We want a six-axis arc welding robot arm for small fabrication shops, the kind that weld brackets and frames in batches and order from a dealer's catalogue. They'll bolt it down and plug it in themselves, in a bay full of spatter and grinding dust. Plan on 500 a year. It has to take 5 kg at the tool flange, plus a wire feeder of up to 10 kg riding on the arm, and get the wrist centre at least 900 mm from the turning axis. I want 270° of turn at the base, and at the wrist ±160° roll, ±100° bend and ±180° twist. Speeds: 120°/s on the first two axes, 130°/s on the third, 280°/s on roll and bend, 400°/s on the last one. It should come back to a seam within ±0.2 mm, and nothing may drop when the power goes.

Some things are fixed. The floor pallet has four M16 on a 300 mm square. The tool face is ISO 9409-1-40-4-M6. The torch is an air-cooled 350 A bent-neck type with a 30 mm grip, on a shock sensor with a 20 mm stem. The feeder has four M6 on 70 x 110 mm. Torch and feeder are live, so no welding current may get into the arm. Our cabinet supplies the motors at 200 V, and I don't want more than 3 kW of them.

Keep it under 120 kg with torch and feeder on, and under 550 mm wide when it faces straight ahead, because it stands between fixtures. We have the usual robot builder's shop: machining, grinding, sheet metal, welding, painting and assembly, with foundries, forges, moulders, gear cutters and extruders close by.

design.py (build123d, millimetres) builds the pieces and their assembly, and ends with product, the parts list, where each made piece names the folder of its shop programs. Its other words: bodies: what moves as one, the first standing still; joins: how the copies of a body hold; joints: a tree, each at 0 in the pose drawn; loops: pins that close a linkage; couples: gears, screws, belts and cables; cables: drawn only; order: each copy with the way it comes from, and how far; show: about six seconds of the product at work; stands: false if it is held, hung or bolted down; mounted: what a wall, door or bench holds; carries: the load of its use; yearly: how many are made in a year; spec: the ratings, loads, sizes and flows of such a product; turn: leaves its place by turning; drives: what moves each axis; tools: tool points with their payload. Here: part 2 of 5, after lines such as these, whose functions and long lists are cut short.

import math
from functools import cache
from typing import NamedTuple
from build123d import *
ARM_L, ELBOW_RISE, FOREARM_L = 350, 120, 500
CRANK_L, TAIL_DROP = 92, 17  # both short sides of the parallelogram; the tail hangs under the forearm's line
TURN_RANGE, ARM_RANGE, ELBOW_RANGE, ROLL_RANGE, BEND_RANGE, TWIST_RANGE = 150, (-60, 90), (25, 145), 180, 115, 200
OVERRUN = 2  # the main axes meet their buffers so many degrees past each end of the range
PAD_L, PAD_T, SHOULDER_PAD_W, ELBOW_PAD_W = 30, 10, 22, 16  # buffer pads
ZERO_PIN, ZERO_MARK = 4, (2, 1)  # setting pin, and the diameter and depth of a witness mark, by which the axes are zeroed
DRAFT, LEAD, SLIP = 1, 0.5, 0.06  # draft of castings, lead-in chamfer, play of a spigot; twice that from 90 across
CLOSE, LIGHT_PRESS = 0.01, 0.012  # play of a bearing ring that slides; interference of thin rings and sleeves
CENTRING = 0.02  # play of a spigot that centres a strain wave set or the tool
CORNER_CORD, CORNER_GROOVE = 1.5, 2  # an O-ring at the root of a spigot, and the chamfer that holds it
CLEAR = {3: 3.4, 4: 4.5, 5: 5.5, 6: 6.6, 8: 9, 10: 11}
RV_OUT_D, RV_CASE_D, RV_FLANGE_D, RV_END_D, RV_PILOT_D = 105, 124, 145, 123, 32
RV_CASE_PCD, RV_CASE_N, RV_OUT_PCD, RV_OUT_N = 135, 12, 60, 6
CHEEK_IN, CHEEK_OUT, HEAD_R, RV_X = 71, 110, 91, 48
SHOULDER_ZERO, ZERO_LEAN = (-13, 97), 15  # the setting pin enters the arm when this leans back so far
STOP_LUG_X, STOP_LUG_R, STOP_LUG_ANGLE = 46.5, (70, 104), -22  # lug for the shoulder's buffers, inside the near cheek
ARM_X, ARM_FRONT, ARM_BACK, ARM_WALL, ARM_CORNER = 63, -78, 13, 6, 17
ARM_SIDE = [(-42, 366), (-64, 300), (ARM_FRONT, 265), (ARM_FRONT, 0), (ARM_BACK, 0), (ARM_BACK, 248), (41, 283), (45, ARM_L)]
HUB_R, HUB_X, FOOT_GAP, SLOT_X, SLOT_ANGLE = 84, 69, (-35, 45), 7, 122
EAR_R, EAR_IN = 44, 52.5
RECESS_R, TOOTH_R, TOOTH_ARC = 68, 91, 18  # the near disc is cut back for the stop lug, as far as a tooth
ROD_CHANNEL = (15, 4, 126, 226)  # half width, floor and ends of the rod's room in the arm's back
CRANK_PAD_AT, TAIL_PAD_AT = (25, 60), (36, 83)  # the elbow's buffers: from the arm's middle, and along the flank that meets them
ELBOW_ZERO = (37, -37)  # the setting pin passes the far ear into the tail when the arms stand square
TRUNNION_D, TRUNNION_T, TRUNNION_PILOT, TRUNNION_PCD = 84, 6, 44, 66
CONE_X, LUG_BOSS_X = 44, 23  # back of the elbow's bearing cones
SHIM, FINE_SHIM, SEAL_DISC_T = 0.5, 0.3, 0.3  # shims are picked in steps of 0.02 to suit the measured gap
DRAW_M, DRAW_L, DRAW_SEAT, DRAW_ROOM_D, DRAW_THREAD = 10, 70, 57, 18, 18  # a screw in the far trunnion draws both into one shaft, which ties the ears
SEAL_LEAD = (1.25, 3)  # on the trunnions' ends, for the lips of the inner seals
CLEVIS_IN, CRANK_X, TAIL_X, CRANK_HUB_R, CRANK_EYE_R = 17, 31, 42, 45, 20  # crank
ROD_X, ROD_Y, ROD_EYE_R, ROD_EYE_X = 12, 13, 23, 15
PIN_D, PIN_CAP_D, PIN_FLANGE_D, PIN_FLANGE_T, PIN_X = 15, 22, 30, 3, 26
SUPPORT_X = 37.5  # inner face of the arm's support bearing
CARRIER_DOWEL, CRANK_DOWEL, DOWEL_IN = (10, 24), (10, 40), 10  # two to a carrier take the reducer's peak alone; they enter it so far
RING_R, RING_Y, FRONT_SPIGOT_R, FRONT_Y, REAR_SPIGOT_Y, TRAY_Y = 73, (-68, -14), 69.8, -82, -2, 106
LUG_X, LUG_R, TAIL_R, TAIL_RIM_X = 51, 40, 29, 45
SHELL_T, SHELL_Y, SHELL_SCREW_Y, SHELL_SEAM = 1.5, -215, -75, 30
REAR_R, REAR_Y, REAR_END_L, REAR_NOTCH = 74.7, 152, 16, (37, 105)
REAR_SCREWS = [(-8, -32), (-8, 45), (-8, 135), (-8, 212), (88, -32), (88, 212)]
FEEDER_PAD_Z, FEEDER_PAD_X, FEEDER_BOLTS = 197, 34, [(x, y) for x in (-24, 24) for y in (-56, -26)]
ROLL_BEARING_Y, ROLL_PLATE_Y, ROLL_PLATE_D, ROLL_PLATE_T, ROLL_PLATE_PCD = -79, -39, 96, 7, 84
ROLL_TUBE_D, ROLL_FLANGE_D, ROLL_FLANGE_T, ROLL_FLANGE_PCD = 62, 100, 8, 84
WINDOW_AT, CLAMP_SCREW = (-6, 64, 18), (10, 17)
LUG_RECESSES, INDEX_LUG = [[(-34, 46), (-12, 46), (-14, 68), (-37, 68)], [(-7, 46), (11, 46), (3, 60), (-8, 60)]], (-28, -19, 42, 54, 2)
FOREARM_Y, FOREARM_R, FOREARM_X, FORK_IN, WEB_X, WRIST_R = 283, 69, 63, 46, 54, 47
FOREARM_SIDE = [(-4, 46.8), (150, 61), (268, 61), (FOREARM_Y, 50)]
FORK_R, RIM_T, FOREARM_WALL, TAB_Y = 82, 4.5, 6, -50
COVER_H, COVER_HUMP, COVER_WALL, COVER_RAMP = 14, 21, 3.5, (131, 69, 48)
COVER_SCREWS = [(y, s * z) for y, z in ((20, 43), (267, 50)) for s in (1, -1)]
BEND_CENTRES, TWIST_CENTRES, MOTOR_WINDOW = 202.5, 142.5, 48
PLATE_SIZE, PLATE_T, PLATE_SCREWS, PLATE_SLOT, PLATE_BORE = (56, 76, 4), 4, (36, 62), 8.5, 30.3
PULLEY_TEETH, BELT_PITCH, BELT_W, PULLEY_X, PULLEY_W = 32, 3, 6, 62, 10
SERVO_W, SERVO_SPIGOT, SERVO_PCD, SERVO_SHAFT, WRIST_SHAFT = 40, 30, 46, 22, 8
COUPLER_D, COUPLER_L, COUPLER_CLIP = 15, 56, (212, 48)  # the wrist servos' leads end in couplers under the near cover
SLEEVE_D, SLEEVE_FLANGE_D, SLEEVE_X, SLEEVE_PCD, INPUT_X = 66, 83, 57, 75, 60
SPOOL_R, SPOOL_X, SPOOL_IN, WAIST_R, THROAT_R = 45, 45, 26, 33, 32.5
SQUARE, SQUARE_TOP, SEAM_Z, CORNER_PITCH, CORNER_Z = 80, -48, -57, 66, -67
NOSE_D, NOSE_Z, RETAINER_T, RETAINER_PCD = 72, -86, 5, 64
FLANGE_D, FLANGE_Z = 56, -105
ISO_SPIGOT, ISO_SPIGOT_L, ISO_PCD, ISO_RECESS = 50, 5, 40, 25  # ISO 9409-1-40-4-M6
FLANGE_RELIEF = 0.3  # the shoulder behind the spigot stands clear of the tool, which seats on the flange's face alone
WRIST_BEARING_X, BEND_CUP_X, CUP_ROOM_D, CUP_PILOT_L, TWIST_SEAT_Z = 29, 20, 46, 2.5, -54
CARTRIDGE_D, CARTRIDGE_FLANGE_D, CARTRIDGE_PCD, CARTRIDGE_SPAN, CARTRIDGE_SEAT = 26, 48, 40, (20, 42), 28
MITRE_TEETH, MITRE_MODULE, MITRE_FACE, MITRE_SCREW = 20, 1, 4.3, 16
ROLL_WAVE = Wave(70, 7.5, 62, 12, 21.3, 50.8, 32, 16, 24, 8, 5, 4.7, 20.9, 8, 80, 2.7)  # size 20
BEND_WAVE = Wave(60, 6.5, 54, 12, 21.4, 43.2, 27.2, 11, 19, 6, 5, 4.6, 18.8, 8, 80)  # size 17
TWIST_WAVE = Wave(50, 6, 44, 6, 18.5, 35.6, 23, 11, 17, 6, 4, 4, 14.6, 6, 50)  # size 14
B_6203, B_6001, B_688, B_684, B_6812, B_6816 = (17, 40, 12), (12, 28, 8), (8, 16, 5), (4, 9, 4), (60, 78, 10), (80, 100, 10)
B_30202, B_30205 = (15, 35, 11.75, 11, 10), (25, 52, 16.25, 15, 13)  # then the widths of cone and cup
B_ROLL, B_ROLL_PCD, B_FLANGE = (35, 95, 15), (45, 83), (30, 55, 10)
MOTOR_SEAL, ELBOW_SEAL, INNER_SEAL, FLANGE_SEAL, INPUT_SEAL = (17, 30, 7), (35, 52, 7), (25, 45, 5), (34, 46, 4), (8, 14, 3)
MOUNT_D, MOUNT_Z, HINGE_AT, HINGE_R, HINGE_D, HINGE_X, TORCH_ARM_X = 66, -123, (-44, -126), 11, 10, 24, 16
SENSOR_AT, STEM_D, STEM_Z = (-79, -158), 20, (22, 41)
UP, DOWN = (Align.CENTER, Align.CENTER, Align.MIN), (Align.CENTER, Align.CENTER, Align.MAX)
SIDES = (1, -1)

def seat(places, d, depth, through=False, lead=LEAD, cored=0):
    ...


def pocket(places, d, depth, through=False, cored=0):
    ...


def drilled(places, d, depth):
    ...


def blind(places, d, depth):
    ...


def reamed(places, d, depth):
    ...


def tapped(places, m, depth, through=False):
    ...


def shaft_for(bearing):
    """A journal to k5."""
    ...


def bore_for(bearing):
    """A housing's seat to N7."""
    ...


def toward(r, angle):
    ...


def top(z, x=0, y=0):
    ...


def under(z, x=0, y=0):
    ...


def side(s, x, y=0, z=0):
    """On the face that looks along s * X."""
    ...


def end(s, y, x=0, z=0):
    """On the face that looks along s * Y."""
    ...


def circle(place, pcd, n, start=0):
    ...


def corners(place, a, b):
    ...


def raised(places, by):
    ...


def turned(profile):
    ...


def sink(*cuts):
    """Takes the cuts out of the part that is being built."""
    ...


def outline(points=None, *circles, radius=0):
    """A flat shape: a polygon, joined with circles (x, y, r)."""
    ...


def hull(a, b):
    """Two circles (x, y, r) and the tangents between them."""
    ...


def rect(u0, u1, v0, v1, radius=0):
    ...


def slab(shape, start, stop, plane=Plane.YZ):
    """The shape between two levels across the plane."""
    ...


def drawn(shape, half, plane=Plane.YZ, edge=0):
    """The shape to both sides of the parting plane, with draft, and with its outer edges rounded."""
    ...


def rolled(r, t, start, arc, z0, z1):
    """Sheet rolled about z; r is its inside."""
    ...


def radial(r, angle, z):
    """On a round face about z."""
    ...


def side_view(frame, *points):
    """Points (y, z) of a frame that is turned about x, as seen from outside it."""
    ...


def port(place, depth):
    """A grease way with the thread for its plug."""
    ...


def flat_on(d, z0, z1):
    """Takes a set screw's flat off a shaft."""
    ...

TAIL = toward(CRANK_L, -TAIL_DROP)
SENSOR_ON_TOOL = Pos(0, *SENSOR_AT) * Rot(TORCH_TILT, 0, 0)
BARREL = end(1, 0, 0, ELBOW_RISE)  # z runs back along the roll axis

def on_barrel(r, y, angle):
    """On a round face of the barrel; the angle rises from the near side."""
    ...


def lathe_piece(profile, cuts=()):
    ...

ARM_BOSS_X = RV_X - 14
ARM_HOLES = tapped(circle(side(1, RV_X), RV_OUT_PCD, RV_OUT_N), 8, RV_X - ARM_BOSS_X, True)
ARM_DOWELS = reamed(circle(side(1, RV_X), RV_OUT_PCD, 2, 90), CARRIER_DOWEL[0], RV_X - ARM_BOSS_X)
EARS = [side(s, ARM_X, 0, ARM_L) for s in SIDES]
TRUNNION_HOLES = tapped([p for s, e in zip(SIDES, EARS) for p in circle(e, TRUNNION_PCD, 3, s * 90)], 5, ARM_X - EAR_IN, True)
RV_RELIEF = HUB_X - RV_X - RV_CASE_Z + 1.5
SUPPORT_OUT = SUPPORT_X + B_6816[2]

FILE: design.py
ARM_CUTS = [pocket([side(s, HUB_X) for s in SIDES], RV_CASE_D + 3, RV_RELIEF, cored=90), seat([side(1, HUB_X - RV_RELIEF)], RV_OUT_D, HUB_X - RV_RELIEF - RV_X), ARM_HOLES, ARM_DOWELS,
            pocket([side(-1, HUB_X - RV_RELIEF)], RV_OUT_D + 7, HUB_X - RV_RELIEF - SUPPORT_OUT, cored=88), seat([side(-1, SUPPORT_OUT)], B_6816[1] + CLOSE, B_6816[2], cored=88),
            pocket([side(-1, SUPPORT_X)], 94, SUPPORT_X + FOOT_GAP[0], True, 88), seat(EARS, TRUNNION_PILOT, ARM_X - EAR_IN, True), TRUNNION_HOLES]
ARM_ZERO = blind([side(s, ARM_X + 2, *side_view(Rot(ZERO_LEAN, 0, 0), SHOULDER_ZERO)[0]) for s in SIDES], ZERO_PIN, 10)
ARM_JIG = [tapped([Pos(s * 42, -71, 282.5) * Rot(68.2, 0, 0) for s in SIDES], 5, 7.5, True), ARM_ZERO, drilled([side(-1, ARM_X, ELBOW_ZERO[0], ARM_L + ELBOW_ZERO[1])], ZERO_PIN, ARM_X - EAR_IN)]
TOOTH_ANGLE = STOP_LUG_ANGLE - ARM_RANGE[1] - OVERRUN
TOOTH = [toward(RECESS_R, TOOTH_ANGLE + 2), toward(TOOTH_R + 1, TOOTH_ANGLE + 2), toward(TOOTH_R + 1, TOOTH_ANGLE - TOOTH_ARC / 2), toward(HUB_R - 3, TOOTH_ANGLE - TOOTH_ARC - 4)]


def flank_stop(angle, hub, eye):
    """Behind a buffer pad, on the straight flank of a lever that stands at that angle; a negative hub gives its other flank."""
    return Rot(angle + math.copysign(math.degrees(math.acos((abs(hub) - eye) / CRANK_L)), hub), 0, 0) * Pos(0, abs(hub) + PAD_T, 0)


# The crank meets one pad as the elbow shuts, and the tail two as it opens
SHUT_STOP = flank_stop(90 - TAIL_DROP - ELBOW_RANGE[0] + OVERRUN, CRANK_HUB_R, CRANK_EYE_R + 0.5) * Pos(0, 0, -CRANK_PAD_AT[1])
OPEN_STOP = top(ARM_L) * flank_stop(90 - TAIL_DROP - ELBOW_RANGE[1] - OVERRUN, 2 - LUG_R, TAIL_R - 1) * Pos(0, 1, TAIL_PAD_AT[1])
ELBOW_PADS = [SHUT_STOP * end(-1, 0, -CRANK_PAD_AT[0]), *(OPEN_STOP * end(-1, 0, s * TAIL_PAD_AT[0]) for s in SIDES)]
LUG_HALF = PAD_L / 2 + 2
SHUT_LUG_X, OPEN_LUG_X = (x - ELBOW_PAD_W / 2 - 1 for x in (CRANK_PAD_AT[0], TAIL_PAD_AT[0]))
SHUT_LUG = [*side_view(SHUT_STOP, (0, LUG_HALF), (0, -LUG_HALF)), (ARM_BACK - 2, ROD_CHANNEL[2]), (-8, ROD_CHANNEL[2]), (-8, HUB_R + 2)]
OPEN_LUG = side_view(OPEN_STOP, (0, LUG_HALF), (0, -LUG_HALF), (20, -LUG_HALF), (20, LUG_HALF))


def arm_section(inset, back=60):
    """The shank across its length: crowned front with round corners, flat back."""
    x, crown = ARM_X + 0.01 - inset, ARM_X * math.tan(math.radians(DRAFT))
    with BuildSketch() as shape:
        Polygon((0, ARM_FRONT - 0.3 + inset), (x, ARM_FRONT - 0.3 + crown + inset), (x, back), (-x, back), (-x, ARM_FRONT - 0.3 + crown + inset), align=None)
        fillet([v for v in shape.vertices() if v.Y < 0 and abs(v.X) > 1], ARM_CORNER - inset)
    return shape.sketch


@cache
def arm_skin():
    with BuildPart() as skin:
        add(drawn(outline(ARM_SIDE), ARM_X))
        add(drawn(outline(None, (0, ARM_L, EAR_R + 1.1)), ARM_X))
        add(slab(arm_section(0), -1, 420, Plane.XY), mode=Mode.INTERSECT)
        add(drawn(outline(None, (0, 0, HUB_R + 0.6)), HUB_X))
        add(Solid.make_loft([Pos(0, 0, z) * arm_section(inset, 8).face().outer_wire() for z, inset in ((8, -5), (110, 0.3))], ruled=True))
        add(drawn(offset(outline(SHUT_LUG), 0.8, mode=Mode.PRIVATE), 5 - FOOT_GAP[0]))
        add(drawn(outline(TOOTH), HUB_X) & slab(rect(-100, 0, -100, 0), FOOT_GAP[1], HUB_X))
    return skin.part


@cache
def arm_room():
    far, near = FOOT_GAP
    lip = toward(130, -SLOT_ANGLE)
    with BuildPart() as room:
        add(slab(arm_section(ARM_WALL) & rect(-70, 70, -90, ARM_BACK - ARM_WALL - 1), HUB_R + 6, 263, Plane.XY))
        add(slab(outline([(-71, 255), (-71, 263), (-58, 297), (-90, 305), (-90, 420), (80, 420), (80, 226), (0, 226)]), -EAR_IN, EAR_IN))
        add(slab(outline([(-70, 0), (-70, 100), (0, 100), (0, 126), (130, 126), (130, -130), (lip[0], -130), lip, (0, 0)], (0, 0, HUB_R - 7)), far, near))
        width = near - SLOT_X
        with BuildSketch(Plane.XZ):  # slot for the harness
            with Locations((SLOT_X + width / 2, -70)):
                SlotOverall(120, width - 0.4, rotation=90)
        extrude(amount=110)
        add(slab(outline(None, (0, 0, 42)), ARM_BOSS_X, near + 1), mode=Mode.SUBTRACT)
        sector = outline([(0, 0), (ARM_BACK, 0), (ARM_BACK, 110), (110, 110), (110, -110), toward(120, TOOTH_ANGLE)])
        add(slab(sector - outline(None, (0, 0, RECESS_R)), near - 1, HUB_X + 1))
        half, floor, low, high = ROD_CHANNEL
        add(slab(rect(floor - ARM_WALL, ARM_BACK, low, high), -half - ARM_WALL, half + ARM_WALL), mode=Mode.SUBTRACT)
        add(slab(rect(floor, ARM_BACK + 5, low - 1, high + 1), -half, half))
        add(slab(outline(SHUT_LUG), far - 1, -SHUT_LUG_X), mode=Mode.SUBTRACT)
        add([slab(outline(OPEN_LUG), s * OPEN_LUG_X, s * ARM_X) for s in SIDES], mode=Mode.SUBTRACT)
    return room.part


def make_lower_arm():
    with BuildPart() as arm:
        add(arm_skin())
        add(arm_room(), mode=Mode.SUBTRACT)
        sink(*ARM_CUTS, *ARM_JIG)
    return arm.part


CRANK_HOLES = tapped(circle(side(-1, CRANK_X), RV_OUT_PCD, RV_OUT_N, 30), 8, CRANK_X - CLEVIS_IN, True)
CRANK_CUTS = [seat([side(-1, CRANK_X)], RV_PILOT_D, CRANK_X - CLEVIS_IN, True), CRANK_HOLES, reamed([side(-1, CRANK_X, CRANK_L)], PIN_CAP_D, 2 * CRANK_X),
              reamed(circle(side(-1, CRANK_X), RV_OUT_PCD, 2, 120), CRANK_DOWEL[0], CRANK_X - CLEVIS_IN)]
CRANK_POST = (44, -19, 14)


def crank_skin():
    with BuildPart() as skin:
        add(drawn(hull((0, 0, CRANK_HUB_R), (CRANK_L, 0, CRANK_EYE_R + 0.5)), CRANK_X))
    return skin.part


def crank_gap():
    """The clevis and all beside the hub plate, but for the post and the near lug."""
    with BuildPart() as gap:
        add(slab(rect(-70, 135, -65, 65), -CLEVIS_IN, CRANK_X + 10))
        add(slab(outline(None, CRANK_POST), -CRANK_X, CLEVIS_IN + 1), mode=Mode.SUBTRACT)
        add(slab(hull((*CRANK_POST[:2], 16), (CRANK_L, 0, CRANK_EYE_R + 2)), CLEVIS_IN, CRANK_X + 11), mode=Mode.SUBTRACT)
    return gap.part


def make_crank():
    with BuildPart() as crank:
        add(crank_skin())
        add(crank_gap(), mode=Mode.SUBTRACT)
        sink(*CRANK_CUTS)
    return crank.part


PILOT_R, SUPPORT_JOURNAL = RV_PILOT_D / 2 - SLIP / 2, B_6816[0] + LIGHT_PRESS
CRANK_HUB = [(0, CRANK_X - 4), (PILOT_R, CRANK_X - 4, LEAD), (PILOT_R, CRANK_X), (43, CRANK_X, LEAD), (43, SUPPORT_X), (SUPPORT_JOURNAL / 2, SUPPORT_X), (SUPPORT_JOURNAL / 2, RV_X, LEAD),
             (PILOT_R, RV_X), (PILOT_R, RV_X + 4, LEAD), (0, RV_X + 4)]
CRANK_HUB_CUTS = [drilled(circle(top(RV_X), RV_OUT_PCD, RV_OUT_N, 30), CLEAR[8], RV_X - CRANK_X), reamed(circle(top(RV_X), RV_OUT_PCD, 2, 120), CRANK_DOWEL[0], RV_X - CRANK_X)]


def make_crank_hub():
    return lathe_piece(CRANK_HUB, CRANK_HUB_CUTS)


ROD_EYES = [side(s, ROD_EYE_X, 0, z) for z in (0, ARM_L) for s in SIDES]
ROD_SHOULDER = ROD_EYE_X - B_30202[2]
ROD_CUTS = [seat(ROD_EYES, bore_for(B_30202), B_30202[2]), pocket([side(1, ROD_SHOULDER, 0, z) for z in (0, ARM_L)], 30, 2 * ROD_SHOULDER, True)]


def rod_casting():
    with BuildPart() as rod:
        add(drawn(rect(-ROD_Y, ROD_Y, 0, ARM_L), ROD_X, edge=2))
        for z in (0, ARM_L):
            add(drawn(outline(None, (0, z, ROD_EYE_R)), ROD_EYE_X))
    return rod.part


def make_link_rod():
    with BuildPart() as rod:
        add(rod_casting())
        sink(*ROD_CUTS)
    return rod.part


ROD_PIN = [(0, -PIN_X), (shaft_for(B_30202) / 2, -PIN_X, LEAD), (shaft_for(B_30202) / 2, PIN_X, LEAD), (0, PIN_X)]
ROD_PIN_CUTS = [tapped([top(PIN_X), under(-PIN_X)], 6, 14)]


def make_rod_pin():
    return lathe_piece(ROD_PIN, ROD_PIN_CUTS)


PIN_CAP_NOSE = ROD_EYE_X + SEAL_DISC_T + SHIM
PIN_CAP_BORE, PIN_CAP_FIT = PIN_X + 1 - PIN_CAP_NOSE, PIN_CAP_D + 2 * LIGHT_PRESS
CONE_GAP = 2 * (ROD_EYE_X - B_30202[3])  # a spacer fills it, and its length sets the bearings' preload


def pin_cap(face):
    """A sleeve that is tight in its lug and on the pin; its screw clamps shims, sealing discs, cones and spacer into one solid stack."""
    r, nose, out = PIN_CAP_FIT / 2, PIN_CAP_NOSE, face + PIN_FLANGE_T
    return [(PIN_D / 2, nose, 0.3), (r, nose, LEAD), (r, face), (PIN_FLANGE_D / 2, face), (PIN_FLANGE_D / 2, out, LEAD),
            (CLEAR[6] / 2, out), (CLEAR[6] / 2, PIN_X + 1), (PIN_D / 2, PIN_X + 1)]


def make_crank_pin_cap():
    return lathe_piece(pin_cap(CRANK_X))


def make_tail_pin_cap():
    return lathe_piece(pin_cap(TAIL_X))


TRUNNION_OUT = ARM_X + TRUNNION_T
TRUNNION_JOURNAL = B_30205[0] - CLOSE  # it slides in the cone, and draws out with its shim when the preload is set
TRUNNION_END_R = TRUNNION_JOURNAL / 2 - SEAL_LEAD[0]
TRUNNION_SKIN = [(TRUNNION_END_R, 0), (TRUNNION_END_R + LEAD, LEAD), (TRUNNION_JOURNAL / 2, SEAL_LEAD[1]), (TRUNNION_JOURNAL / 2, CONE_X + SHIM), (ELBOW_SEAL[0] / 2, CONE_X + SHIM, 1),
                 (ELBOW_SEAL[0] / 2, EAR_IN), (TRUNNION_PILOT / 2 - SLIP / 2, EAR_IN, LEAD), (TRUNNION_PILOT / 2 - SLIP / 2, ARM_X), (TRUNNION_D / 2, ARM_X, LEAD), (TRUNNION_D / 2, TRUNNION_OUT, 1.5)]
TRUNNION = [(0, 0), *TRUNNION_SKIN, (0, TRUNNION_OUT)]
FAR_TRUNNION = [(CLEAR[DRAW_M] / 2, 0), *TRUNNION_SKIN, (CLEAR[DRAW_M] / 2, TRUNNION_OUT)]
TRUNNION_CUTS = [drilled(circle(top(TRUNNION_OUT), TRUNNION_PCD, 3, 90), CLEAR[5], TRUNNION_T), pocket([top(TRUNNION_OUT)], 51, 1)]
DRAW_HOLE = tapped([under(0)], DRAW_M, DRAW_THREAD)
FAR_TRUNNION_CUTS = [*TRUNNION_CUTS, pocket([top(TRUNNION_OUT - 1)], DRAW_ROOM_D, TRUNNION_OUT - 1 - DRAW_SEAT)]


def make_trunnion():
    return lathe_piece(TRUNNION, [*TRUNNION_CUTS, DRAW_HOLE])


def make_far_trunnion():
    return lathe_piece(FAR_TRUNNION, FAR_TRUNNION_CUTS)

# ================================================================ Elbow housing and barrel
ROLL_CUP_Y = ROLL_BEARING_Y + 1
ROLL_SEAT_Y = ROLL_CUP_Y + ROLL_WAVE.cup
ELBOW_CUP_X = CONE_X - B_30205[2]
ROLL_BEARING_HOLES = tapped(circle(end(-1, ROLL_BEARING_Y, 0, ELBOW_RISE), B_ROLL_PCD[1], 8, 22.5), 4, 11)
ROLL_SPLINE_HOLES = tapped(circle(end(1, ROLL_SEAT_Y, 0, ELBOW_RISE), ROLL_WAVE.pcd, ROLL_WAVE.screws), 3, 8)
ROLL_PLATE_HOLES = tapped(circle(end(1, ROLL_PLATE_Y, 0, ELBOW_RISE), ROLL_PLATE_PCD, 4, 45), 5, 11)
FEEDER_HOLES = tapped([top(FEEDER_PAD_Z, *p) for p in FEEDER_BOLTS], 6, 12)
SHELL_HOLES = tapped([on_barrel(FRONT_SPIGOT_R, SHELL_SCREW_Y, 60 * k) for k in range(6)], 4, 8)
REAR_HOLES = tapped([on_barrel(RING_R, y, a) for y, a in REAR_SCREWS], 4, 8.5, True)
CLAMP_HOLES = drilled([end(-1, -LUG_R - 0.5, s * CLAMP_SCREW[0], CLAMP_SCREW[1]) for s in SIDES], CLEAR[5], 8)
ROLL_WAY, BUSH_HOLE = (0, ELBOW_RISE - 57), 16  # the wrist harness's plugs pass it
ELBOW_CUTS = [seat([side(s, LUG_X) for s in SIDES], bore_for(B_30205), LUG_X - ELBOW_CUP_X, cored=38), seat([side(s, ELBOW_CUP_X) for s in SIDES], INNER_SEAL[1], ELBOW_CUP_X - LUG_BOSS_X, True, 0.3, 38),
              pocket([side(s, TAIL_RIM_X, *TAIL) for s in SIDES], 44, TAIL_RIM_X - TAIL_X), reamed([side(1, TAIL_X, *TAIL)], PIN_CAP_D, 2 * TAIL_X),
              seat([end(-1, FRONT_Y, 0, ELBOW_RISE)], B_ROLL[1], ROLL_BEARING_Y - FRONT_Y, cored=46), pocket([end(-1, ROLL_BEARING_Y, 0, ELBOW_RISE)], 68, 1, cored=46),
              pocket([end(-1, ROLL_BEARING_Y + 1, 0, ELBOW_RISE)], 54, ROLL_WAVE.cup, True, 46), ROLL_BEARING_HOLES, drilled([end(-1, FRONT_Y, *ROLL_WAY)], BUSH_HOLE, 22),
              seat([end(1, ROLL_PLATE_Y, 0, ELBOW_RISE)], ROLL_WAVE.od, ROLL_PLATE_Y - ROLL_SEAT_Y, lead=CORNER_GROOVE, cored=46), ROLL_SPLINE_HOLES, ROLL_PLATE_HOLES, FEEDER_HOLES]
ELBOW_JIG = [SHELL_HOLES, REAR_HOLES, CLAMP_HOLES, blind([side(-1, TAIL_X - 1, *ELBOW_ZERO)], ZERO_PIN, 3.5)]


@cache
def elbow_skin():
    with BuildPart() as skin:
        add(BARREL * turned([(0, FRONT_Y), (FRONT_SPIGOT_R, FRONT_Y, LEAD), (FRONT_SPIGOT_R, RING_Y[0]), (RING_R, RING_Y[0] + 0.5), (RING_R, TRAY_Y), (0, TRAY_Y)]))
        add(drawn(outline([(-LUG_R - 0.5, 0), (LUG_R, 0), (14, 52), (-12, 90), (-48, 90), (-LUG_R - 0.5, 40)], (0, 0, LUG_R + 0.8)), LUG_X))
        tail = hull((0, 0, LUG_R - 2), (*TAIL, TAIL_R - 1)) + outline([(0, 0), TAIL, (TAIL[0] + 25, TAIL[1] + 8), (107, 30), (98, 70), (0, 70)])
        add(drawn(tail, TAIL_X - 1))
        add(drawn(outline(None, (*TAIL, TAIL_R + 0.5)), TAIL_RIM_X))
        add(drawn(outline([(TAIL[0] + 18, TAIL[1]), (TAIL[0] + 26, TAIL[1] + 8), (108, 31), (101, 31)]), TAIL_RIM_X - 0.5))
        add(drawn(rect(RING_Y[0] + 2, RING_Y[1] - 2, 170, FEEDER_PAD_Z + 3), FEEDER_PAD_X))
        add(lug_recesses(), mode=Mode.SUBTRACT)
        add(drawn(rect(*INDEX_LUG), LUG_X))
    return skin.part


@cache
def elbow_room():
    inner, boss = RING_R - 7, ROLL_PLATE_D / 2
    with BuildPart() as room:
        add(BARREL * turned([(boss, FRONT_Y + 10), (inner - 5, FRONT_Y + 10), (inner - 5, RING_Y[0] + 2), (inner, RING_Y[0] + 8), (inner, TRAY_Y + 20), (0, TRAY_Y + 20), (0, ROLL_PLATE_Y), (boss, ROLL_PLATE_Y)]))
        add(slab(rect(-80, RING_Y[1] - 2, FEEDER_PAD_Z - 20, 200), -FEEDER_PAD_X, FEEDER_PAD_X), mode=Mode.SUBTRACT)
        add(slab(rect(REAR_SPIGOT_Y, TRAY_Y + 20, ELBOW_RISE - 30, 215), -90, 90))
        front = [(-34, 66), (-34, -14), (-28, -16), (-28, -24), (-45, -24), (-45, -60)]
        add(slab(outline([*front, (125, -70), (125, 20), (96, 30), (90, 62)]), -CLEVIS_IN, CLEVIS_IN))
        add(slab(outline([*front, (50, -60), (56, 0), (94, 12), (90, 66)]), -35, 35))
        add(slab(outline(None, (0, 0, 33)), LUG_BOSS_X, 60), mode=Mode.SUBTRACT)
        add(slab(outline(None, (0, 0, 33)), -60, -LUG_BOSS_X), mode=Mode.SUBTRACT)
        with BuildSketch(Plane.XZ.offset(30)):  # window under the harness clamp
            with Locations((0, WINDOW_AT[0])):
                SlotOverall(*WINDOW_AT[1:])
        extrude(amount=20)
    return room.part


def lug_recesses():
    return [Pos(s * (LUG_X + 4), 0, 0) * drawn(outline(points, radius=4), 9) for points in LUG_RECESSES for s in SIDES]


def make_elbow_housing():
    with BuildPart() as housing:
        add(elbow_skin())
        add([elbow_room(), slab(rect(-80, 0, FEEDER_PAD_Z, FEEDER_PAD_Z + 5), -50, 50)], mode=Mode.SUBTRACT)
        sink(*ELBOW_CUTS, *ELBOW_JIG)
    return housing.part


LUG_WALL_Y, CLAMP_GAP, CLAMP_PLATE_T, CLAMP_PLATE, TIE_SLOT = -34, 2, 6, (-21, 21, -5, 26, 3), (13, 5, 10, 6)
CLAMP_PLATE_HOLES = tapped([top(CLAMP_PLATE_T, s * CLAMP_SCREW[0], CLAMP_SCREW[1]) for s in SIDES], 5, CLAMP_PLATE_T, True)


def make_harness_clamp():
    with BuildPart() as clamp:
        extrude(rect(*CLAMP_PLATE), CLAMP_PLATE_T)
        with BuildSketch():  # slots for the cable ties
            with Locations(*((s * TIE_SLOT[0], TIE_SLOT[1]) for s in SIDES)):
                SlotOverall(*TIE_SLOT[2:], rotation=90)
        extrude(amount=CLAMP_PLATE_T, mode=Mode.SUBTRACT)
        sink(CLAMP_PLATE_HOLES)
    return clamp.part


SHELL = (FRONT_SPIGOT_R + 0.1, SHELL_T, -SHELL_SEAM + 0.3, 179.4, SHELL_Y, RING_Y[0] - 0.5)
SHELL_CUT = drilled([radial(FRONT_SPIGOT_R + 2, 60 * k, SHELL_SCREW_Y) for k in range(3)], CLEAR[4], 3)


def make_barrel_shell():
    with BuildPart() as shell:
        add(rolled(*SHELL))
        sink(SHELL_CUT)
    return shell.part


REAR_SHELL = (REAR_R - SHELL_T, SHELL_T, 90.1, 359.8, RING_Y[1], REAR_Y)
REAR_CUT = drilled([radial(REAR_R + 0.5, -a, y) for y, a in REAR_SCREWS], CLEAR[4], 3)


def make_rear_shell():
    with BuildPart() as shell:
        add(rolled(*REAR_SHELL))
        add(rolled(REAR_R - 5, 10, REAR_NOTCH[0], 180 - 2 * REAR_NOTCH[0], RING_Y[1] - 1, REAR_NOTCH[1]), mode=Mode.SUBTRACT)
        sink(REAR_CUT)
    return shell.part


REAR_END_R = 10


def make_rear_end():
    with BuildPart() as dish:
        Cylinder(REAR_R, REAR_END_L, align=UP)
        fillet(dish.edges().sort_by(Axis.Z)[0], REAR_END_R)
        offset(amount=-SHELL_T, openings=dish.faces().sort_by(Axis.Z)[-1])
    return dish.part


ROLL_SPIGOT_L = 4
ROLL_PLATE = [(SERVO_SPIGOT / 2, -ROLL_SPIGOT_L), (ROLL_WAVE.od / 2 - CENTRING / 2, -ROLL_SPIGOT_L, LEAD), (ROLL_WAVE.od / 2 - CENTRING / 2, 0), (ROLL_PLATE_D / 2, 0, LEAD), (ROLL_PLATE_D / 2, ROLL_PLATE_T, LEAD), (SERVO_SPIGOT / 2, ROLL_PLATE_T, LEAD)]
ROLL_PORTS = tapped(circle(top(ROLL_PLATE_T), 58, 2), 5, ROLL_PLATE_T + ROLL_SPIGOT_L, True)  # grease fill and vent
ROLL_PLATE_CUTS = [drilled(circle(top(ROLL_PLATE_T), ROLL_PLATE_PCD, 4, 45), CLEAR[5], ROLL_PLATE_T), drilled(circle(top(ROLL_PLATE_T), SERVO_PCD, 4, 45), CLEAR[4], ROLL_PLATE_T + ROLL_SPIGOT_L), ROLL_PORTS]


def make_roll_plate():
    return lathe_piece(ROLL_PLATE, ROLL_PLATE_CUTS)


# The roll shaft stands on the bearing's front face, with z toward the wrist
ROLL_SHAFT_Y = ROLL_BEARING_Y - B_ROLL[2]
ROLL_SHAFT_L, ROLL_WEB = FOREARM_L - FOREARM_Y + ROLL_SHAFT_Y, 15
ROLL_SHAFT = [(0, -B_ROLL[2] - 4), (ROLL_WAVE.bore / 2 - CENTRING / 2, -B_ROLL[2] - 4, LEAD), (ROLL_WAVE.bore / 2 - CENTRING / 2, -B_ROLL[2] - 1), (ROLL_WAVE.boss / 2, -B_ROLL[2] - 1), (B_ROLL[0] / 2 - CENTRING / 2, -B_ROLL[2] + 0.5),
              (B_ROLL[0] / 2 - CENTRING / 2, 0), (ROLL_TUBE_D / 2, 0, LEAD), (ROLL_TUBE_D / 2, ROLL_SHAFT_L - ROLL_FLANGE_T, 2), (ROLL_FLANGE_D / 2, ROLL_SHAFT_L - ROLL_FLANGE_T, LEAD),
              (ROLL_FLANGE_D / 2, ROLL_SHAFT_L, LEAD), (ROLL_TUBE_D / 2 - SLIP / 2, ROLL_SHAFT_L), (ROLL_TUBE_D / 2 - SLIP / 2, ROLL_SHAFT_L + 3, LEAD), (27, ROLL_SHAFT_L + 3, LEAD), (27, ROLL_WEB), (0, ROLL_WEB)]
ROLL_CUP_HOLES = tapped(circle(under(-B_ROLL[2] - 1), ROLL_WAVE.boss_pcd, ROLL_WAVE.boss_screws), ROLL_WAVE.boss_m, 13)
ROLL_SHAFT_HOLES = tapped(circle(under(0), B_ROLL_PCD[0], 8), 4, 10.5)
ROLL_SHAFT_CUTS = [ROLL_CUP_HOLES, ROLL_SHAFT_HOLES, drilled(circle(top(ROLL_SHAFT_L), ROLL_FLANGE_PCD, 6), CLEAR[6], ROLL_FLANGE_T)]


def make_roll_shaft():
    return lathe_piece(ROLL_SHAFT, ROLL_SHAFT_CUTS)


# ================================================================ Forearm
WEBS = [side(s, WEB_X) for s in SIDES]
SERVO_AT = [side(1, WEB_X, TWIST_CENTRES), side(-1, WEB_X, BEND_CENTRES)]
SLEEVE_HOLES = tapped([p for w in WEBS for p in circle(w, SLEEVE_PCD, 6)], 4, WEB_X - FORK_IN, True)  # clear of the belts' runs
PLATE_HOLES = tapped([p for s in SERVO_AT for p in corners(s, *PLATE_SCREWS)], 4, WEB_X - FORK_IN, True)
COVER_HOLES = tapped([side(s, FOREARM_X, *p) for s in SIDES for p in COVER_SCREWS], 4, 9)
FOREARM_HOLES = tapped(circle(end(1, FOREARM_Y), ROLL_FLANGE_PCD, 6), 6, 12, True)
FOREARM_WAY = (0, 58)
COUPLER_HOLES = tapped([side(1, WEB_X, COUPLER_CLIP[0], s * COUPLER_CLIP[1]) for s in SIDES], 5, WEB_X - FORK_IN, True)
ROLL_MARK = blind([end(1, 0) * radial(FOREARM_R, -SHELL_SEAM - 90, FOREARM_Y - 4)], *ZERO_MARK)  # it meets the barrel's upper seam at a quarter turn
FOREARM_CUTS = [pocket([side(s, FOREARM_X) for s in SIDES], SLEEVE_FLANGE_D + 2.4, FOREARM_X - WEB_X), seat(WEBS, SLEEVE_D, WEB_X - FORK_IN, True, cored=SLEEVE_D - 8), SLEEVE_HOLES, PLATE_HOLES, COVER_HOLES, drilled([side(s, FOREARM_X, TAB_Y) for s in SIDES], 3, FOREARM_X - FORK_IN),
                seat([end(1, FOREARM_Y)], ROLL_TUBE_D, 12, True), FOREARM_HOLES, pocket([end(1, FOREARM_Y, *FOREARM_WAY)], BUSH_HOLE, 16), COUPLER_HOLES]


@cache
def forearm_side():
    """The outline that the forearm and its covers share."""
    (y, z), rest = FOREARM_SIDE[0], FOREARM_SIDE[1:]
    with BuildSketch() as shape:
        with BuildLine():
            sides = Polyline((y, -z), *((a, -b) for a, b in rest), *rest[::-1], (y, z))
            ThreePointArc(sides @ 1, (-WRIST_R, 0), sides @ 0)
        make_face()
    return shape.sketch


@cache
def forearm_skin():
    with BuildPart() as skin:
        add(drawn(offset(forearm_side(), 1.1, kind=Kind.INTERSECTION), FOREARM_X))
        add(end(1, 0) * turned([(0, 96), (52, 96), (FOREARM_R - 2, 200), (FOREARM_R, FOREARM_Y + 5), (0, FOREARM_Y + 5)]))
        add(drawn(outline(None, (TAB_Y + 1, 0, 6)), FOREARM_X))
        add(slab(rect(-80, FOREARM_Y, -80, 80), -FOREARM_X, FOREARM_X), mode=Mode.INTERSECT)
    return skin.part


@cache
def forearm_tray():
    """The hollow under a cover, less the bosses of its screws."""
    with BuildSketch() as shape:
        add(offset(forearm_side(), -RIM_T) & rect(-60, FOREARM_Y - 12, -70, 70))
        with Locations(*COVER_SCREWS):
            Rectangle(11, 12, mode=Mode.SUBTRACT)
        add(offset(offset(shape.sketch, -4.5), 4.5), mode=Mode.REPLACE)
    return shape.sketch


@cache
def forearm_room():
    w, back = FOREARM_WALL, FOREARM_Y - 12
    inside = offset(forearm_side(), -w) & outline([(FORK_R + 14, -22), (140, -70), (back, -70), (back, 70), (140, 70), (FORK_R + 14, 22)])
    with BuildPart() as room:
        add(slab(inside, -FORK_IN, FORK_IN))
        add(end(1, 0) * turned([(0, 136), (48, 136), (FOREARM_R - 2 - w, 200), (FOREARM_R - w + 1.5, back), (0, back)]) & slab(rect(0, 300, -70, 70), -FORK_IN, FORK_IN))
        for y in (TWIST_CENTRES, BEND_CENTRES):
            add(slab(rect(y - MOTOR_WINDOW / 2, y + MOTOR_WINDOW / 2, -MOTOR_WINDOW / 2, MOTOR_WINDOW / 2, 5), -WEB_X - 3, WEB_X + 3))
        add(slab(rect(238, back - 5, -36, 36, 8), -WEB_X - 3, WEB_X + 3))
    return room.part


def wrist_gap():
    with BuildPart() as gap:
        add(slab(outline([(-90, -90), (160, -90), (122, -58), (FORK_R, -26), (FORK_R, 26), (122, 58), (160, 90), (-90, 90)], (0, 0, FORK_R + 6)), -FORK_IN, FORK_IN))
        add(slab(rect(-FORK_IN, FORK_IN, -130, 126, 30), -100, 100, Plane.XY), mode=Mode.INTERSECT)
    return gap.part


def make_forearm():
    with BuildPart() as forearm:
        add(forearm_skin())
        add([slab(forearm_tray(), s * WEB_X, s * FOREARM_X) for s in SIDES], mode=Mode.SUBTRACT)
        add([forearm_room(), wrist_gap()], mode=Mode.SUBTRACT)
        sink(*FOREARM_CUTS, ROLL_MARK)
    return forearm.part


COVER_LIP = 4
COVER_CUTS = [pocket([top(COVER_HUMP + 2, *p) for p in COVER_SCREWS], 11, COVER_HUMP + 2 - COVER_LIP), drilled([top(COVER_LIP, *p) for p in COVER_SCREWS], CLEAR[4], COVER_LIP)]


def cover_dome(height, inset):
    with BuildSketch() as plan:
        add(forearm_side())
        fillet([v for v in plan.vertices() if v.X > 100], 22)
        offset(amount=-1 - inset - height / 40)
    with BuildPart() as dome:
        extrude(plan.sketch, height - inset, taper=4)
        fillet(dome.edges().group_by(Axis.Z)[-1], 11 - inset)
    return dome.part


def cover_body(inset):
    """Low over the wrist, with a round ramp up to the hump over the motors; with an inset, its inside."""
    y, low, high = COVER_RAMP
    ramp = Pos(y, 0, -inset) * turned([(0, -1), (3 * low - 2 * high, -1), (low, COVER_H - 0.5), (high, COVER_HUMP + 0.5), (0, COVER_HUMP + 0.5)])
    with BuildPart() as body:
        add(cover_dome(COVER_HUMP, inset) & (ramp + slab(rect(y, 300, -80, 80), -5, 30, Plane.XY)))
        add(cover_dome(COVER_H, inset))
    return body.part


@cache
def cover_skin():
    with BuildPart() as skin:
        add(cover_body(0))
        extrude(forearm_side(), 2.5, taper=3)
        with Locations(*COVER_SCREWS):
            Cone(6.4, 6.2, COVER_LIP + 1, align=UP)
    return skin.part


@cache
def cover_room():
    with BuildPart() as room:
        add(cover_body(COVER_WALL))
        with Locations(*COVER_SCREWS):
            Cone(8.6, 9.6, COVER_HUMP, align=UP, mode=Mode.SUBTRACT)
    return room.part


def make_side_cover():
    with BuildPart() as cover:
        add(cover_skin())
        add(cover_room(), mode=Mode.SUBTRACT)
        sink(*COVER_CUTS)
    return cover.part


def make_servo_plate():
    with BuildPart() as plate:
        with BuildSketch():
            RectangleRounded(*PLATE_SIZE)
            Circle(PLATE_BORE / 2, mode=Mode.SUBTRACT)
            with GridLocations(*PLATE_SCREWS, 2, 2):  # slots to tension the belt
                SlotOverall(PLATE_SLOT, CLEAR[4], mode=Mode.SUBTRACT)
            with PolarLocations(SERVO_PCD / 2, 4, 45):
                Circle(CLEAR[4] / 2, mode=Mode.SUBTRACT)
        extrude(amount=PLATE_T)
    return plate.part


# ================================================================ Wrist
BEND_SEAT_X, WRIST_BEARING_OUT = BEND_CUP_X + BEND_WAVE.cup, WRIST_BEARING_X + B_6812[2]
SLEEVE_RELIEF = (CARTRIDGE_FLANGE_D / 2 + 0.5, WRIST_BEARING_X + 3)
SLEEVE_JOURNAL = B_6812[0] - CLOSE
WRIST_SLEEVE = [(SLEEVE_RELIEF[0], WRIST_BEARING_X, LEAD), (SLEEVE_JOURNAL / 2, WRIST_BEARING_X, LEAD), (SLEEVE_JOURNAL / 2, WRIST_BEARING_OUT + SHIM), (SLEEVE_D / 2 - SLIP / 2, WRIST_BEARING_OUT + SHIM, LEAD), (SLEEVE_D / 2 - SLIP / 2, WEB_X),
                (SLEEVE_FLANGE_D / 2, WEB_X), (SLEEVE_FLANGE_D / 2, SLEEVE_X, 0.3), (BEND_WAVE.od / 2, SLEEVE_X, CORNER_GROOVE), (BEND_WAVE.od / 2, BEND_SEAT_X), (23, BEND_SEAT_X, LEAD), (23, SLEEVE_RELIEF[1]), SLEEVE_RELIEF]
BEND_SPLINE_HOLES = tapped(circle(top(BEND_SEAT_X), BEND_WAVE.pcd, BEND_WAVE.screws), 3, 7)
SLEEVE_CUTS = [BEND_SPLINE_HOLES, drilled(circle(top(SLEEVE_X), SLEEVE_PCD, 6), CLEAR[4], SLEEVE_X - WEB_X)]


def make_wrist_sleeve():
    return lathe_piece(WRIST_SLEEVE, SLEEVE_CUTS)


INPUT_BEARING_X = INPUT_X - 7
INPUT_SEAL_X, SEAL_R = INPUT_BEARING_X + B_688[2] + INPUT_SEAL[2], INPUT_SEAL[1] / 2
INPUT_PLATE = [(bore_for(B_688) / 2, INPUT_BEARING_X, 0.3), (BEND_WAVE.od / 2 - CENTRING / 2, INPUT_BEARING_X, LEAD), (BEND_WAVE.od / 2 - CENTRING / 2, SLEEVE_X), (SLEEVE_FLANGE_D / 2, SLEEVE_X), (SLEEVE_FLANGE_D / 2, INPUT_X, 0.3),
               (11, INPUT_X), (11, INPUT_SEAL_X, 0.3), (SEAL_R, INPUT_SEAL_X, 0.3), (SEAL_R, INPUT_BEARING_X + B_688[2]), (bore_for(B_688) / 2, INPUT_BEARING_X + B_688[2])]
INPUT_PORT = tapped([top(INPUT_X, 0, 23)], 5, INPUT_X - INPUT_BEARING_X, True)  # grease fill
INPUT_PLATE_CUTS = [drilled(circle(top(INPUT_X), SLEEVE_PCD, 6), CLEAR[4], INPUT_X - SLEEVE_X), INPUT_PORT]


def make_input_plate():
    return lathe_piece(INPUT_PLATE, INPUT_PLATE_CUTS)


SHAFT_R, JOURNAL_R, PULLEY_OUT = WRIST_SHAFT / 2, shaft_for(B_688) / 2, PULLEY_X + PULLEY_W
BEND_HUB_X = BEND_SEAT_X + BEND_WAVE.width + BEND_WAVE.hub
PILOT_X, PILOT_END = BEND_CUP_X - B_684[2], BEND_CUP_X + CUP_PILOT_L
BEND_SHAFT = [(0, PILOT_X), (shaft_for(B_684) / 2, PILOT_X, 0.3), (shaft_for(B_684) / 2, BEND_CUP_X), (2.7, BEND_CUP_X), (2.7, PILOT_END + 1), (JOURNAL_R, PILOT_END + 1, 0.3), (JOURNAL_R, 30), (5, 30, 0.3), (5, BEND_SEAT_X),
              (JOURNAL_R, BEND_SEAT_X), (JOURNAL_R, PULLEY_OUT, LEAD), (0, PULLEY_OUT)]
BEND_FLATS = [(WRIST_SHAFT, BEND_HUB_X - 5, BEND_HUB_X), (WRIST_SHAFT, PULLEY_X + 2, PULLEY_OUT - 2)]
CROSS_SHAFT = [(0, 8), (JOURNAL_R, 8, LEAD), (JOURNAL_R, CARTRIDGE_SPAN[1]), (5, CARTRIDGE_SPAN[1]), (5, PULLEY_X), (SHAFT_R, PULLEY_X), (SHAFT_R, PULLEY_OUT, LEAD), (0, PULLEY_OUT)]
CROSS_FLATS = [(WRIST_SHAFT, MITRE_SCREW - 2.5, MITRE_SCREW + 2.5), BEND_FLATS[1]]
TWIST_HUB = -TWIST_SEAT_Z - TWIST_WAVE.width - TWIST_WAVE.hub
TWIST_SHAFT = [*CROSS_SHAFT[:4], (5, TWIST_HUB), (TWIST_WAVE.shaft / 2, TWIST_HUB), (TWIST_WAVE.shaft / 2, -TWIST_SEAT_Z, 0.3), (0, -TWIST_SEAT_Z)]
TWIST_FLATS = [CROSS_FLATS[0], (TWIST_WAVE.shaft, TWIST_HUB + 0.3, TWIST_HUB + 5)]
TWIST_END_HOLE = tapped([top(-TWIST_SEAT_Z)], 3, 6.5)


def flatted(profile, flats, cuts=()):
    with BuildPart() as shaft:
        add(lathe_piece(profile, cuts))
        for flat in flats:
            flat_on(*flat)
    return shaft.part


def make_bend_shaft():
    return flatted(BEND_SHAFT, BEND_FLATS)


def make_cross_shaft():
    return flatted(CROSS_SHAFT, CROSS_FLATS)


def make_twist_shaft():
    return flatted(TWIST_SHAFT, TWIST_FLATS, [TWIST_END_HOLE])


CARTRIDGE_FLANGE_T = 3
CARTRIDGE = [(bore_for(B_688) / 2, CARTRIDGE_SPAN[0], 0.3), (CARTRIDGE_D / 2 - CENTRING / 2, CARTRIDGE_SPAN[0], LEAD), (CARTRIDGE_D / 2 - CENTRING / 2, CARTRIDGE_SEAT), (CARTRIDGE_FLANGE_D / 2, CARTRIDGE_SEAT),
             (CARTRIDGE_FLANGE_D / 2, CARTRIDGE_SEAT + CARTRIDGE_FLANGE_T, 0.3), (12, CARTRIDGE_SEAT + CARTRIDGE_FLANGE_T), (12, CARTRIDGE_SPAN[1], LEAD), (bore_for(B_688) / 2, CARTRIDGE_SPAN[1], 0.3),
             (bore_for(B_688) / 2, CARTRIDGE_SPAN[1] - B_688[2]), (SEAL_R, CARTRIDGE_SPAN[1] - B_688[2], 0.3), (SEAL_R, CARTRIDGE_SPAN[0] + B_688[2]), (bore_for(B_688) / 2, CARTRIDGE_SPAN[0] + B_688[2])]
CARTRIDGE_CUTS = [drilled(circle(top(CARTRIDGE_SEAT + CARTRIDGE_FLANGE_T), CARTRIDGE_PCD, 3, 90), CLEAR[3], CARTRIDGE_FLANGE_T)]
CARTRIDGES = [side(1, 0), under(0)]


def make_cartridge():
    return lathe_piece(CARTRIDGE, CARTRIDGE_CUTS)


TWIST_SPIGOT_D, TWIST_SPIGOT_Z = 58, -52
CARTRIDGE_HOLES = tapped([p for c in raised(CARTRIDGES, CARTRIDGE_SEAT) for p in circle(c, CARTRIDGE_PCD, 3, 90)], 3, 6)
BEND_CUP_HOLES = tapped(circle(side(-1, BEND_CUP_X), BEND_WAVE.boss_pcd, BEND_WAVE.boss_screws, 30), BEND_WAVE.boss_m, 11, True)
CORNER_HOLES = tapped(corners(under(SEAM_Z), CORNER_PITCH, CORNER_PITCH), 5, 8)
WRIST_CUTS = [seat([side(s, SPOOL_X) for s in SIDES], B_6812[1] - LIGHT_PRESS, SPOOL_X - WRIST_BEARING_X), pocket([side(s, WRIST_BEARING_X) for s in SIDES], 70, WRIST_BEARING_X - CARTRIDGE_SEAT),
              pocket([side(-1, CARTRIDGE_SEAT)], CUP_ROOM_D, CARTRIDGE_SEAT - PILOT_END), seat([side(-1, PILOT_END)], B_684[1] + CLOSE, PILOT_END - PILOT_X, lead=0.3), drilled([side(-1, PILOT_X)], 7, 4),
              seat([side(1, CARTRIDGE_SEAT)], CARTRIDGE_D, CARTRIDGE_SEAT, lead=CORNER_GROOVE), seat([under(SEAM_Z)], TWIST_SPIGOT_D, 6, lead=CORNER_GROOVE), pocket([under(SEAM_Z + 6)], 52, 8),
              pocket([under(SEAM_Z + 14)], CARTRIDGE_FLANGE_D + 1, -SEAM_Z - 14 - CARTRIDGE_SEAT), seat([under(-CARTRIDGE_SEAT)], CARTRIDGE_D, CARTRIDGE_SEAT + 13), CORNER_HOLES]
WRIST_PORT = top(WAIST_R)  # grease way to the mitre gears
BEND_ZERO = blind([side(s, SQUARE / 2 + 0.5, 0, TAB_Y) for s in SIDES], 3, 6)  # in line with the forearm's tabs when the wrist is straight
WRIST_JIG = [CARTRIDGE_HOLES, BEND_CUP_HOLES, *port(WRIST_PORT, WAIST_R - 13), BEND_ZERO]
CUP_PILOT_D = BEND_WAVE.bore - CENTRING  # centres the bend's flexspline
CUP_SEAT = [(CUP_PILOT_D / 2, BEND_CUP_X), (CUP_ROOM_D / 2, BEND_CUP_X), (CUP_ROOM_D / 2, PILOT_END), (CUP_PILOT_D / 2 - 0.3, PILOT_END), (CUP_PILOT_D / 2, PILOT_END - 0.3)]


@cache
def wrist_casting():
    with BuildPart() as wrist:
        with BuildSketch(Plane.XY) as spool:
            Polygon((-SPOOL_X, 0), (SPOOL_X, 0), (SPOOL_X, SPOOL_R), (SPOOL_IN + 1, SPOOL_R), (SPOOL_IN - 3, WAIST_R), (3 - SPOOL_IN, WAIST_R), (-SPOOL_IN - 1, SPOOL_R), (-SPOOL_X, SPOOL_R), align=None)
            fillet([v for v in spool.vertices() if abs(v.X) < SPOOL_X - 1], 5)
        revolve(axis=Axis.X)
        with BuildSketch(Plane.XZ):
            with BuildLine():
                throat = Polyline((THROAT_R, SQUARE_TOP + 10), (THROAT_R, -2), (0, -2), (0, SQUARE_TOP), (THROAT_R + 6.5, SQUARE_TOP))
                RadiusArc(throat @ 1, throat @ 0, 12)
            make_face()
        revolve(axis=Axis.Z)
        add(drawn(rect(-SQUARE / 2 - 0.4, SQUARE / 2 + 0.4, SEAM_Z - 5, SQUARE_TOP + 2.5, 3), SQUARE / 2, Plane.XZ, 2))
        add(drawn(rect(-SQUARE / 2 + 1, SQUARE / 2 - 1, SQUARE_TOP, SQUARE_TOP + 12), 20, Plane.XZ))  # web under the spool's rims
        add(slab(rect(-60, 60, -80, SEAM_Z), -60, 60), mode=Mode.SUBTRACT)
    return wrist.part


def make_wrist_housing():
    with BuildPart() as wrist:
        add(wrist_casting())
        add(side(-1, 0) * turned(CUP_SEAT), mode=Mode.SUBTRACT)
        sink(*WRIST_CUTS, *WRIST_JIG)
    return wrist.part


# A shim behind each ring of the flange's bearing lets retainer and flange plate nip it by 0.02 as they seat
TWIST_CUP_Z, FLANGE_BEARING_Z = TWIST_SEAT_Z - TWIST_WAVE.cup, NOSE_Z + B_FLANGE[2]
TWIST_SPLINE_HOLES = tapped(circle(top(TWIST_SEAT_Z), TWIST_WAVE.pcd, TWIST_WAVE.screws), 3, 8)
RETAINER_HOLES = tapped(circle(under(NOSE_Z), RETAINER_PCD, 4), 3, 8)
NOSE_CUTS = [seat([top(TWIST_SPIGOT_Z)], TWIST_WAVE.od, TWIST_SPIGOT_Z - TWIST_SEAT_Z, lead=0.3), pocket([top(TWIST_SEAT_Z)], 38, TWIST_SEAT_Z - FLANGE_BEARING_Z, True), TWIST_SPLINE_HOLES,
             drilled(corners(top(SEAM_Z), CORNER_PITCH, CORNER_PITCH), CLEAR[5], SEAM_Z - CORNER_Z), pocket(corners(under(NOSE_Z), CORNER_PITCH, CORNER_PITCH), 16, CORNER_Z - NOSE_Z),
             seat([under(NOSE_Z)], bore_for(B_FLANGE), B_FLANGE[2] + FINE_SHIM), pocket([under(FLANGE_BEARING_Z + FINE_SHIM)], 47, 1 - FINE_SHIM), RETAINER_HOLES]


@cache
def nose_casting():
    with BuildPart() as nose:
        with BuildSketch(Plane.XY.offset(SEAM_Z)):
            RectangleRounded(SQUARE, SQUARE, 3)
        extrude(amount=NOSE_Z - SEAM_Z, taper=5)
        add(turned([(0, SEAM_Z), (60, SEAM_Z), (57, CORNER_Z + 3), (NOSE_D / 2 + 1.5, NOSE_Z + 5), (NOSE_D / 2, NOSE_Z), (0, NOSE_Z)]), mode=Mode.INTERSECT)
        add(turned([(0, SEAM_Z), (TWIST_SPIGOT_D / 2 - CENTRING / 2, SEAM_Z), (TWIST_SPIGOT_D / 2 - CENTRING / 2, TWIST_SPIGOT_Z, LEAD), (0, TWIST_SPIGOT_Z)]))
    return nose.part


def make_twist_housing():
    with BuildPart() as nose:
        add(nose_casting())
        sink(*NOSE_CUTS)
    return nose.part


RETAINER_Z = NOSE_Z - RETAINER_T
RETAINER = [(FLANGE_SEAL[1] / 2, RETAINER_Z, 0.3), (NOSE_D / 2, RETAINER_Z, 1), (NOSE_D / 2, NOSE_Z, 0.3), (FLANGE_SEAL[1] / 2, NOSE_Z, 0.3)]
RETAINER_CUTS = [drilled(raised(RETAINER_HOLES.places, RETAINER_T), CLEAR[3], RETAINER_T)]

TWIST_MARKS = [blind([radial(d / 2, 135, z)], *ZERO_MARK) for d, z in ((NOSE_D, NOSE_Z - 2.2), (FLANGE_D, RETAINER_Z - 3))]  # on retainer and tool flange


def make_retainer():
    return lathe_piece(RETAINER, [*RETAINER_CUTS, TWIST_MARKS[0]])


SHOULDER_FACE = FLANGE_Z + ISO_SPIGOT_L
TOOL_FLANGE = [(0, FLANGE_Z + 6), (ISO_RECESS / 2, FLANGE_Z + 6), (ISO_RECESS / 2, FLANGE_Z, LEAD), (ISO_SPIGOT / 2 - CENTRING / 2, FLANGE_Z, LEAD),
               (ISO_SPIGOT / 2 - CENTRING / 2, SHOULDER_FACE + FLANGE_RELIEF), (FLANGE_D / 2, SHOULDER_FACE + FLANGE_RELIEF, LEAD),
               (FLANGE_D / 2, RETAINER_Z - 0.5, LEAD), (FLANGE_SEAL[0] / 2, RETAINER_Z - 0.5), (FLANGE_SEAL[0] / 2, NOSE_Z - FINE_SHIM, LEAD), (shaft_for(B_FLANGE) / 2, NOSE_Z - FINE_SHIM), (shaft_for(B_FLANGE) / 2, FLANGE_BEARING_Z, LEAD),
               (TWIST_WAVE.bore / 2 - CENTRING / 2, FLANGE_BEARING_Z), (TWIST_WAVE.bore / 2 - CENTRING / 2, TWIST_CUP_Z + 2, 0.3), (0, TWIST_CUP_Z + 2)]
TWIST_CUP_HOLES = tapped(circle(top(FLANGE_BEARING_Z), TWIST_WAVE.boss_pcd, TWIST_WAVE.boss_screws), TWIST_WAVE.boss_m, 9)
ISO_HOLES = tapped(circle(under(FLANGE_Z), ISO_PCD, 4, 45), 6, 9)
DOWEL = under(FLANGE_Z, 0, ISO_PCD / 2)
FLANGE_CUTS = [TWIST_CUP_HOLES, ISO_HOLES, seat([DOWEL], 6, 7, lead=0)]


def make_tool_flange():
    return lathe_piece(TOOL_FLANGE, [*FLANGE_CUTS, TWIST_MARKS[1]])


# The cup's screws draw this plate onto the bearing's inner ring, and so hold the tool flange in the wrist
FLANGE_PLATE_D, FLANGE_PLATE_T = 36, TWIST_CUP_Z - FLANGE_BEARING_Z
FLANGE_PLATE = [(TWIST_WAVE.bore / 2, 0, 0.3), (FLANGE_PLATE_D / 2, 0, 0.3), (FLANGE_PLATE_D / 2, FLANGE_PLATE_T - 1, 0.3), (TWIST_WAVE.boss / 2, FLANGE_PLATE_T - 1), (TWIST_WAVE.boss / 2, FLANGE_PLATE_T),
                (TWIST_WAVE.bore / 2, FLANGE_PLATE_T)]
FLANGE_PLATE_CUTS = [drilled(circle(top(FLANGE_PLATE_T), TWIST_WAVE.boss_pcd, TWIST_WAVE.boss_screws), CLEAR[TWIST_WAVE.boss_m], FLANGE_PLATE_T)]


def make_flange_plate():
    return lathe_piece(FLANGE_PLATE, FLANGE_PLATE_CUTS)


# ================================================================ Torch mount
MOUNT_FLAT, MOUNT_FLOOR = -MOUNT_D / 2 + 1, FLANGE_Z - 9
LOCK_HOLE = tapped([end(-1, MOUNT_FLAT, 0, SHOULDER_FACE - 9)], 6, 10)
TOMMY_HOLE = drilled([side(1, MOUNT_D / 2, 0, MOUNT_Z + 5)], 6, 7)
MOUNT_CUTS = [seat([top(SHOULDER_FACE)], ISO_SPIGOT, ISO_SPIGOT_L), seat([top(FLANGE_Z, 0, ISO_PCD / 2)], 6, 6, lead=0), pocket([under(MOUNT_Z)], 55, MOUNT_FLOOR - MOUNT_Z),
              drilled(circle(under(MOUNT_FLOOR), ISO_PCD, 4, 45), CLEAR[6], FLANGE_Z - MOUNT_FLOOR), reamed([side(1, HINGE_X, *HINGE_AT)], HINGE_D - 0.02, 2 * HINGE_X)]


def make_mount_ring():
    y, z = HINGE_AT
    with BuildPart() as ring:
        with BuildSketch(Plane.XY.offset(SHOULDER_FACE)) as plan:
            add(outline([(-HINGE_X, 0), (-HINGE_X, y - HINGE_R), (HINGE_X, y - HINGE_R), (HINGE_X, 0)], (0, 0, MOUNT_D / 2)))
            fillet([v for v in plan.vertices() if y < v.Y < -1], 8.5)
        extrude(amount=z - HINGE_R - SHOULDER_FACE)
        add(slab(outline([(y + HINGE_R, z), (y + HINGE_R, MOUNT_Z), (MOUNT_D, MOUNT_Z), (MOUNT_D, SHOULDER_FACE), (y - HINGE_R + 6, SHOULDER_FACE), (y - HINGE_R, z)], (y, z, HINGE_R)), -MOUNT_D, MOUNT_D), mode=Mode.INTERSECT)
        add(slab(rect(-70, MOUNT_FLAT, -150, -90), -TORCH_ARM_X - 0.1, TORCH_ARM_X + 0.1), mode=Mode.SUBTRACT)
        sink(*MOUNT_CUTS, LOCK_HOLE, TOMMY_HOLE)
    return ring.part


TOOL_ON_SENSOR = SENSOR_ON_TOOL.inverse()


def from_tool(y, z):
    """A point of the flange's side view, in the sensor's."""
    p = (TOOL_ON_SENSOR * Pos(0, y, z)).position
    return p.Y, p.Z


LOCK_Y, STEM_SCREW_X, STEM_MID = MOUNT_FLAT - 13, 14, sum(STEM_Z) / 2
STEM_X = STEM_SCREW_X + 5
STEM_HOLES = tapped([end(-1, 0.5, s * STEM_SCREW_X, STEM_MID) for s in SIDES], 5, 11)
TORCH_ARM_CUTS = [reamed([side(1, TORCH_ARM_X, *from_tool(*HINGE_AT))], HINGE_D, 2 * TORCH_ARM_X)]
TORCH_ARM_JIG = [STEM_HOLES, drilled([TOOL_ON_SENSOR * p for p in raised(LOCK_HOLE.places, MOUNT_FLAT - LOCK_Y)], CLEAR[6], MOUNT_FLAT - LOCK_Y)]
TORCH_ARM_SIDE = [from_tool(MOUNT_FLAT, SHOULDER_FACE), from_tool(LOCK_Y, SHOULDER_FACE), from_tool(LOCK_Y, -121), (13, STEM_Z[1]), (0.5, STEM_Z[1]), (0.5, STEM_Z[0]), (27, STEM_Z[0]), (29, 3),
                  from_tool(MOUNT_FLAT - 2, -148), from_tool(MOUNT_FLAT, -140)]
CHEEK_RELIEF = [from_tool(y, z) for y, z in ((HINGE_AT[0] - HINGE_R - 1, -165), (-20, -165), (-20, -90), (HINGE_AT[0] - HINGE_R - 1, -90))]
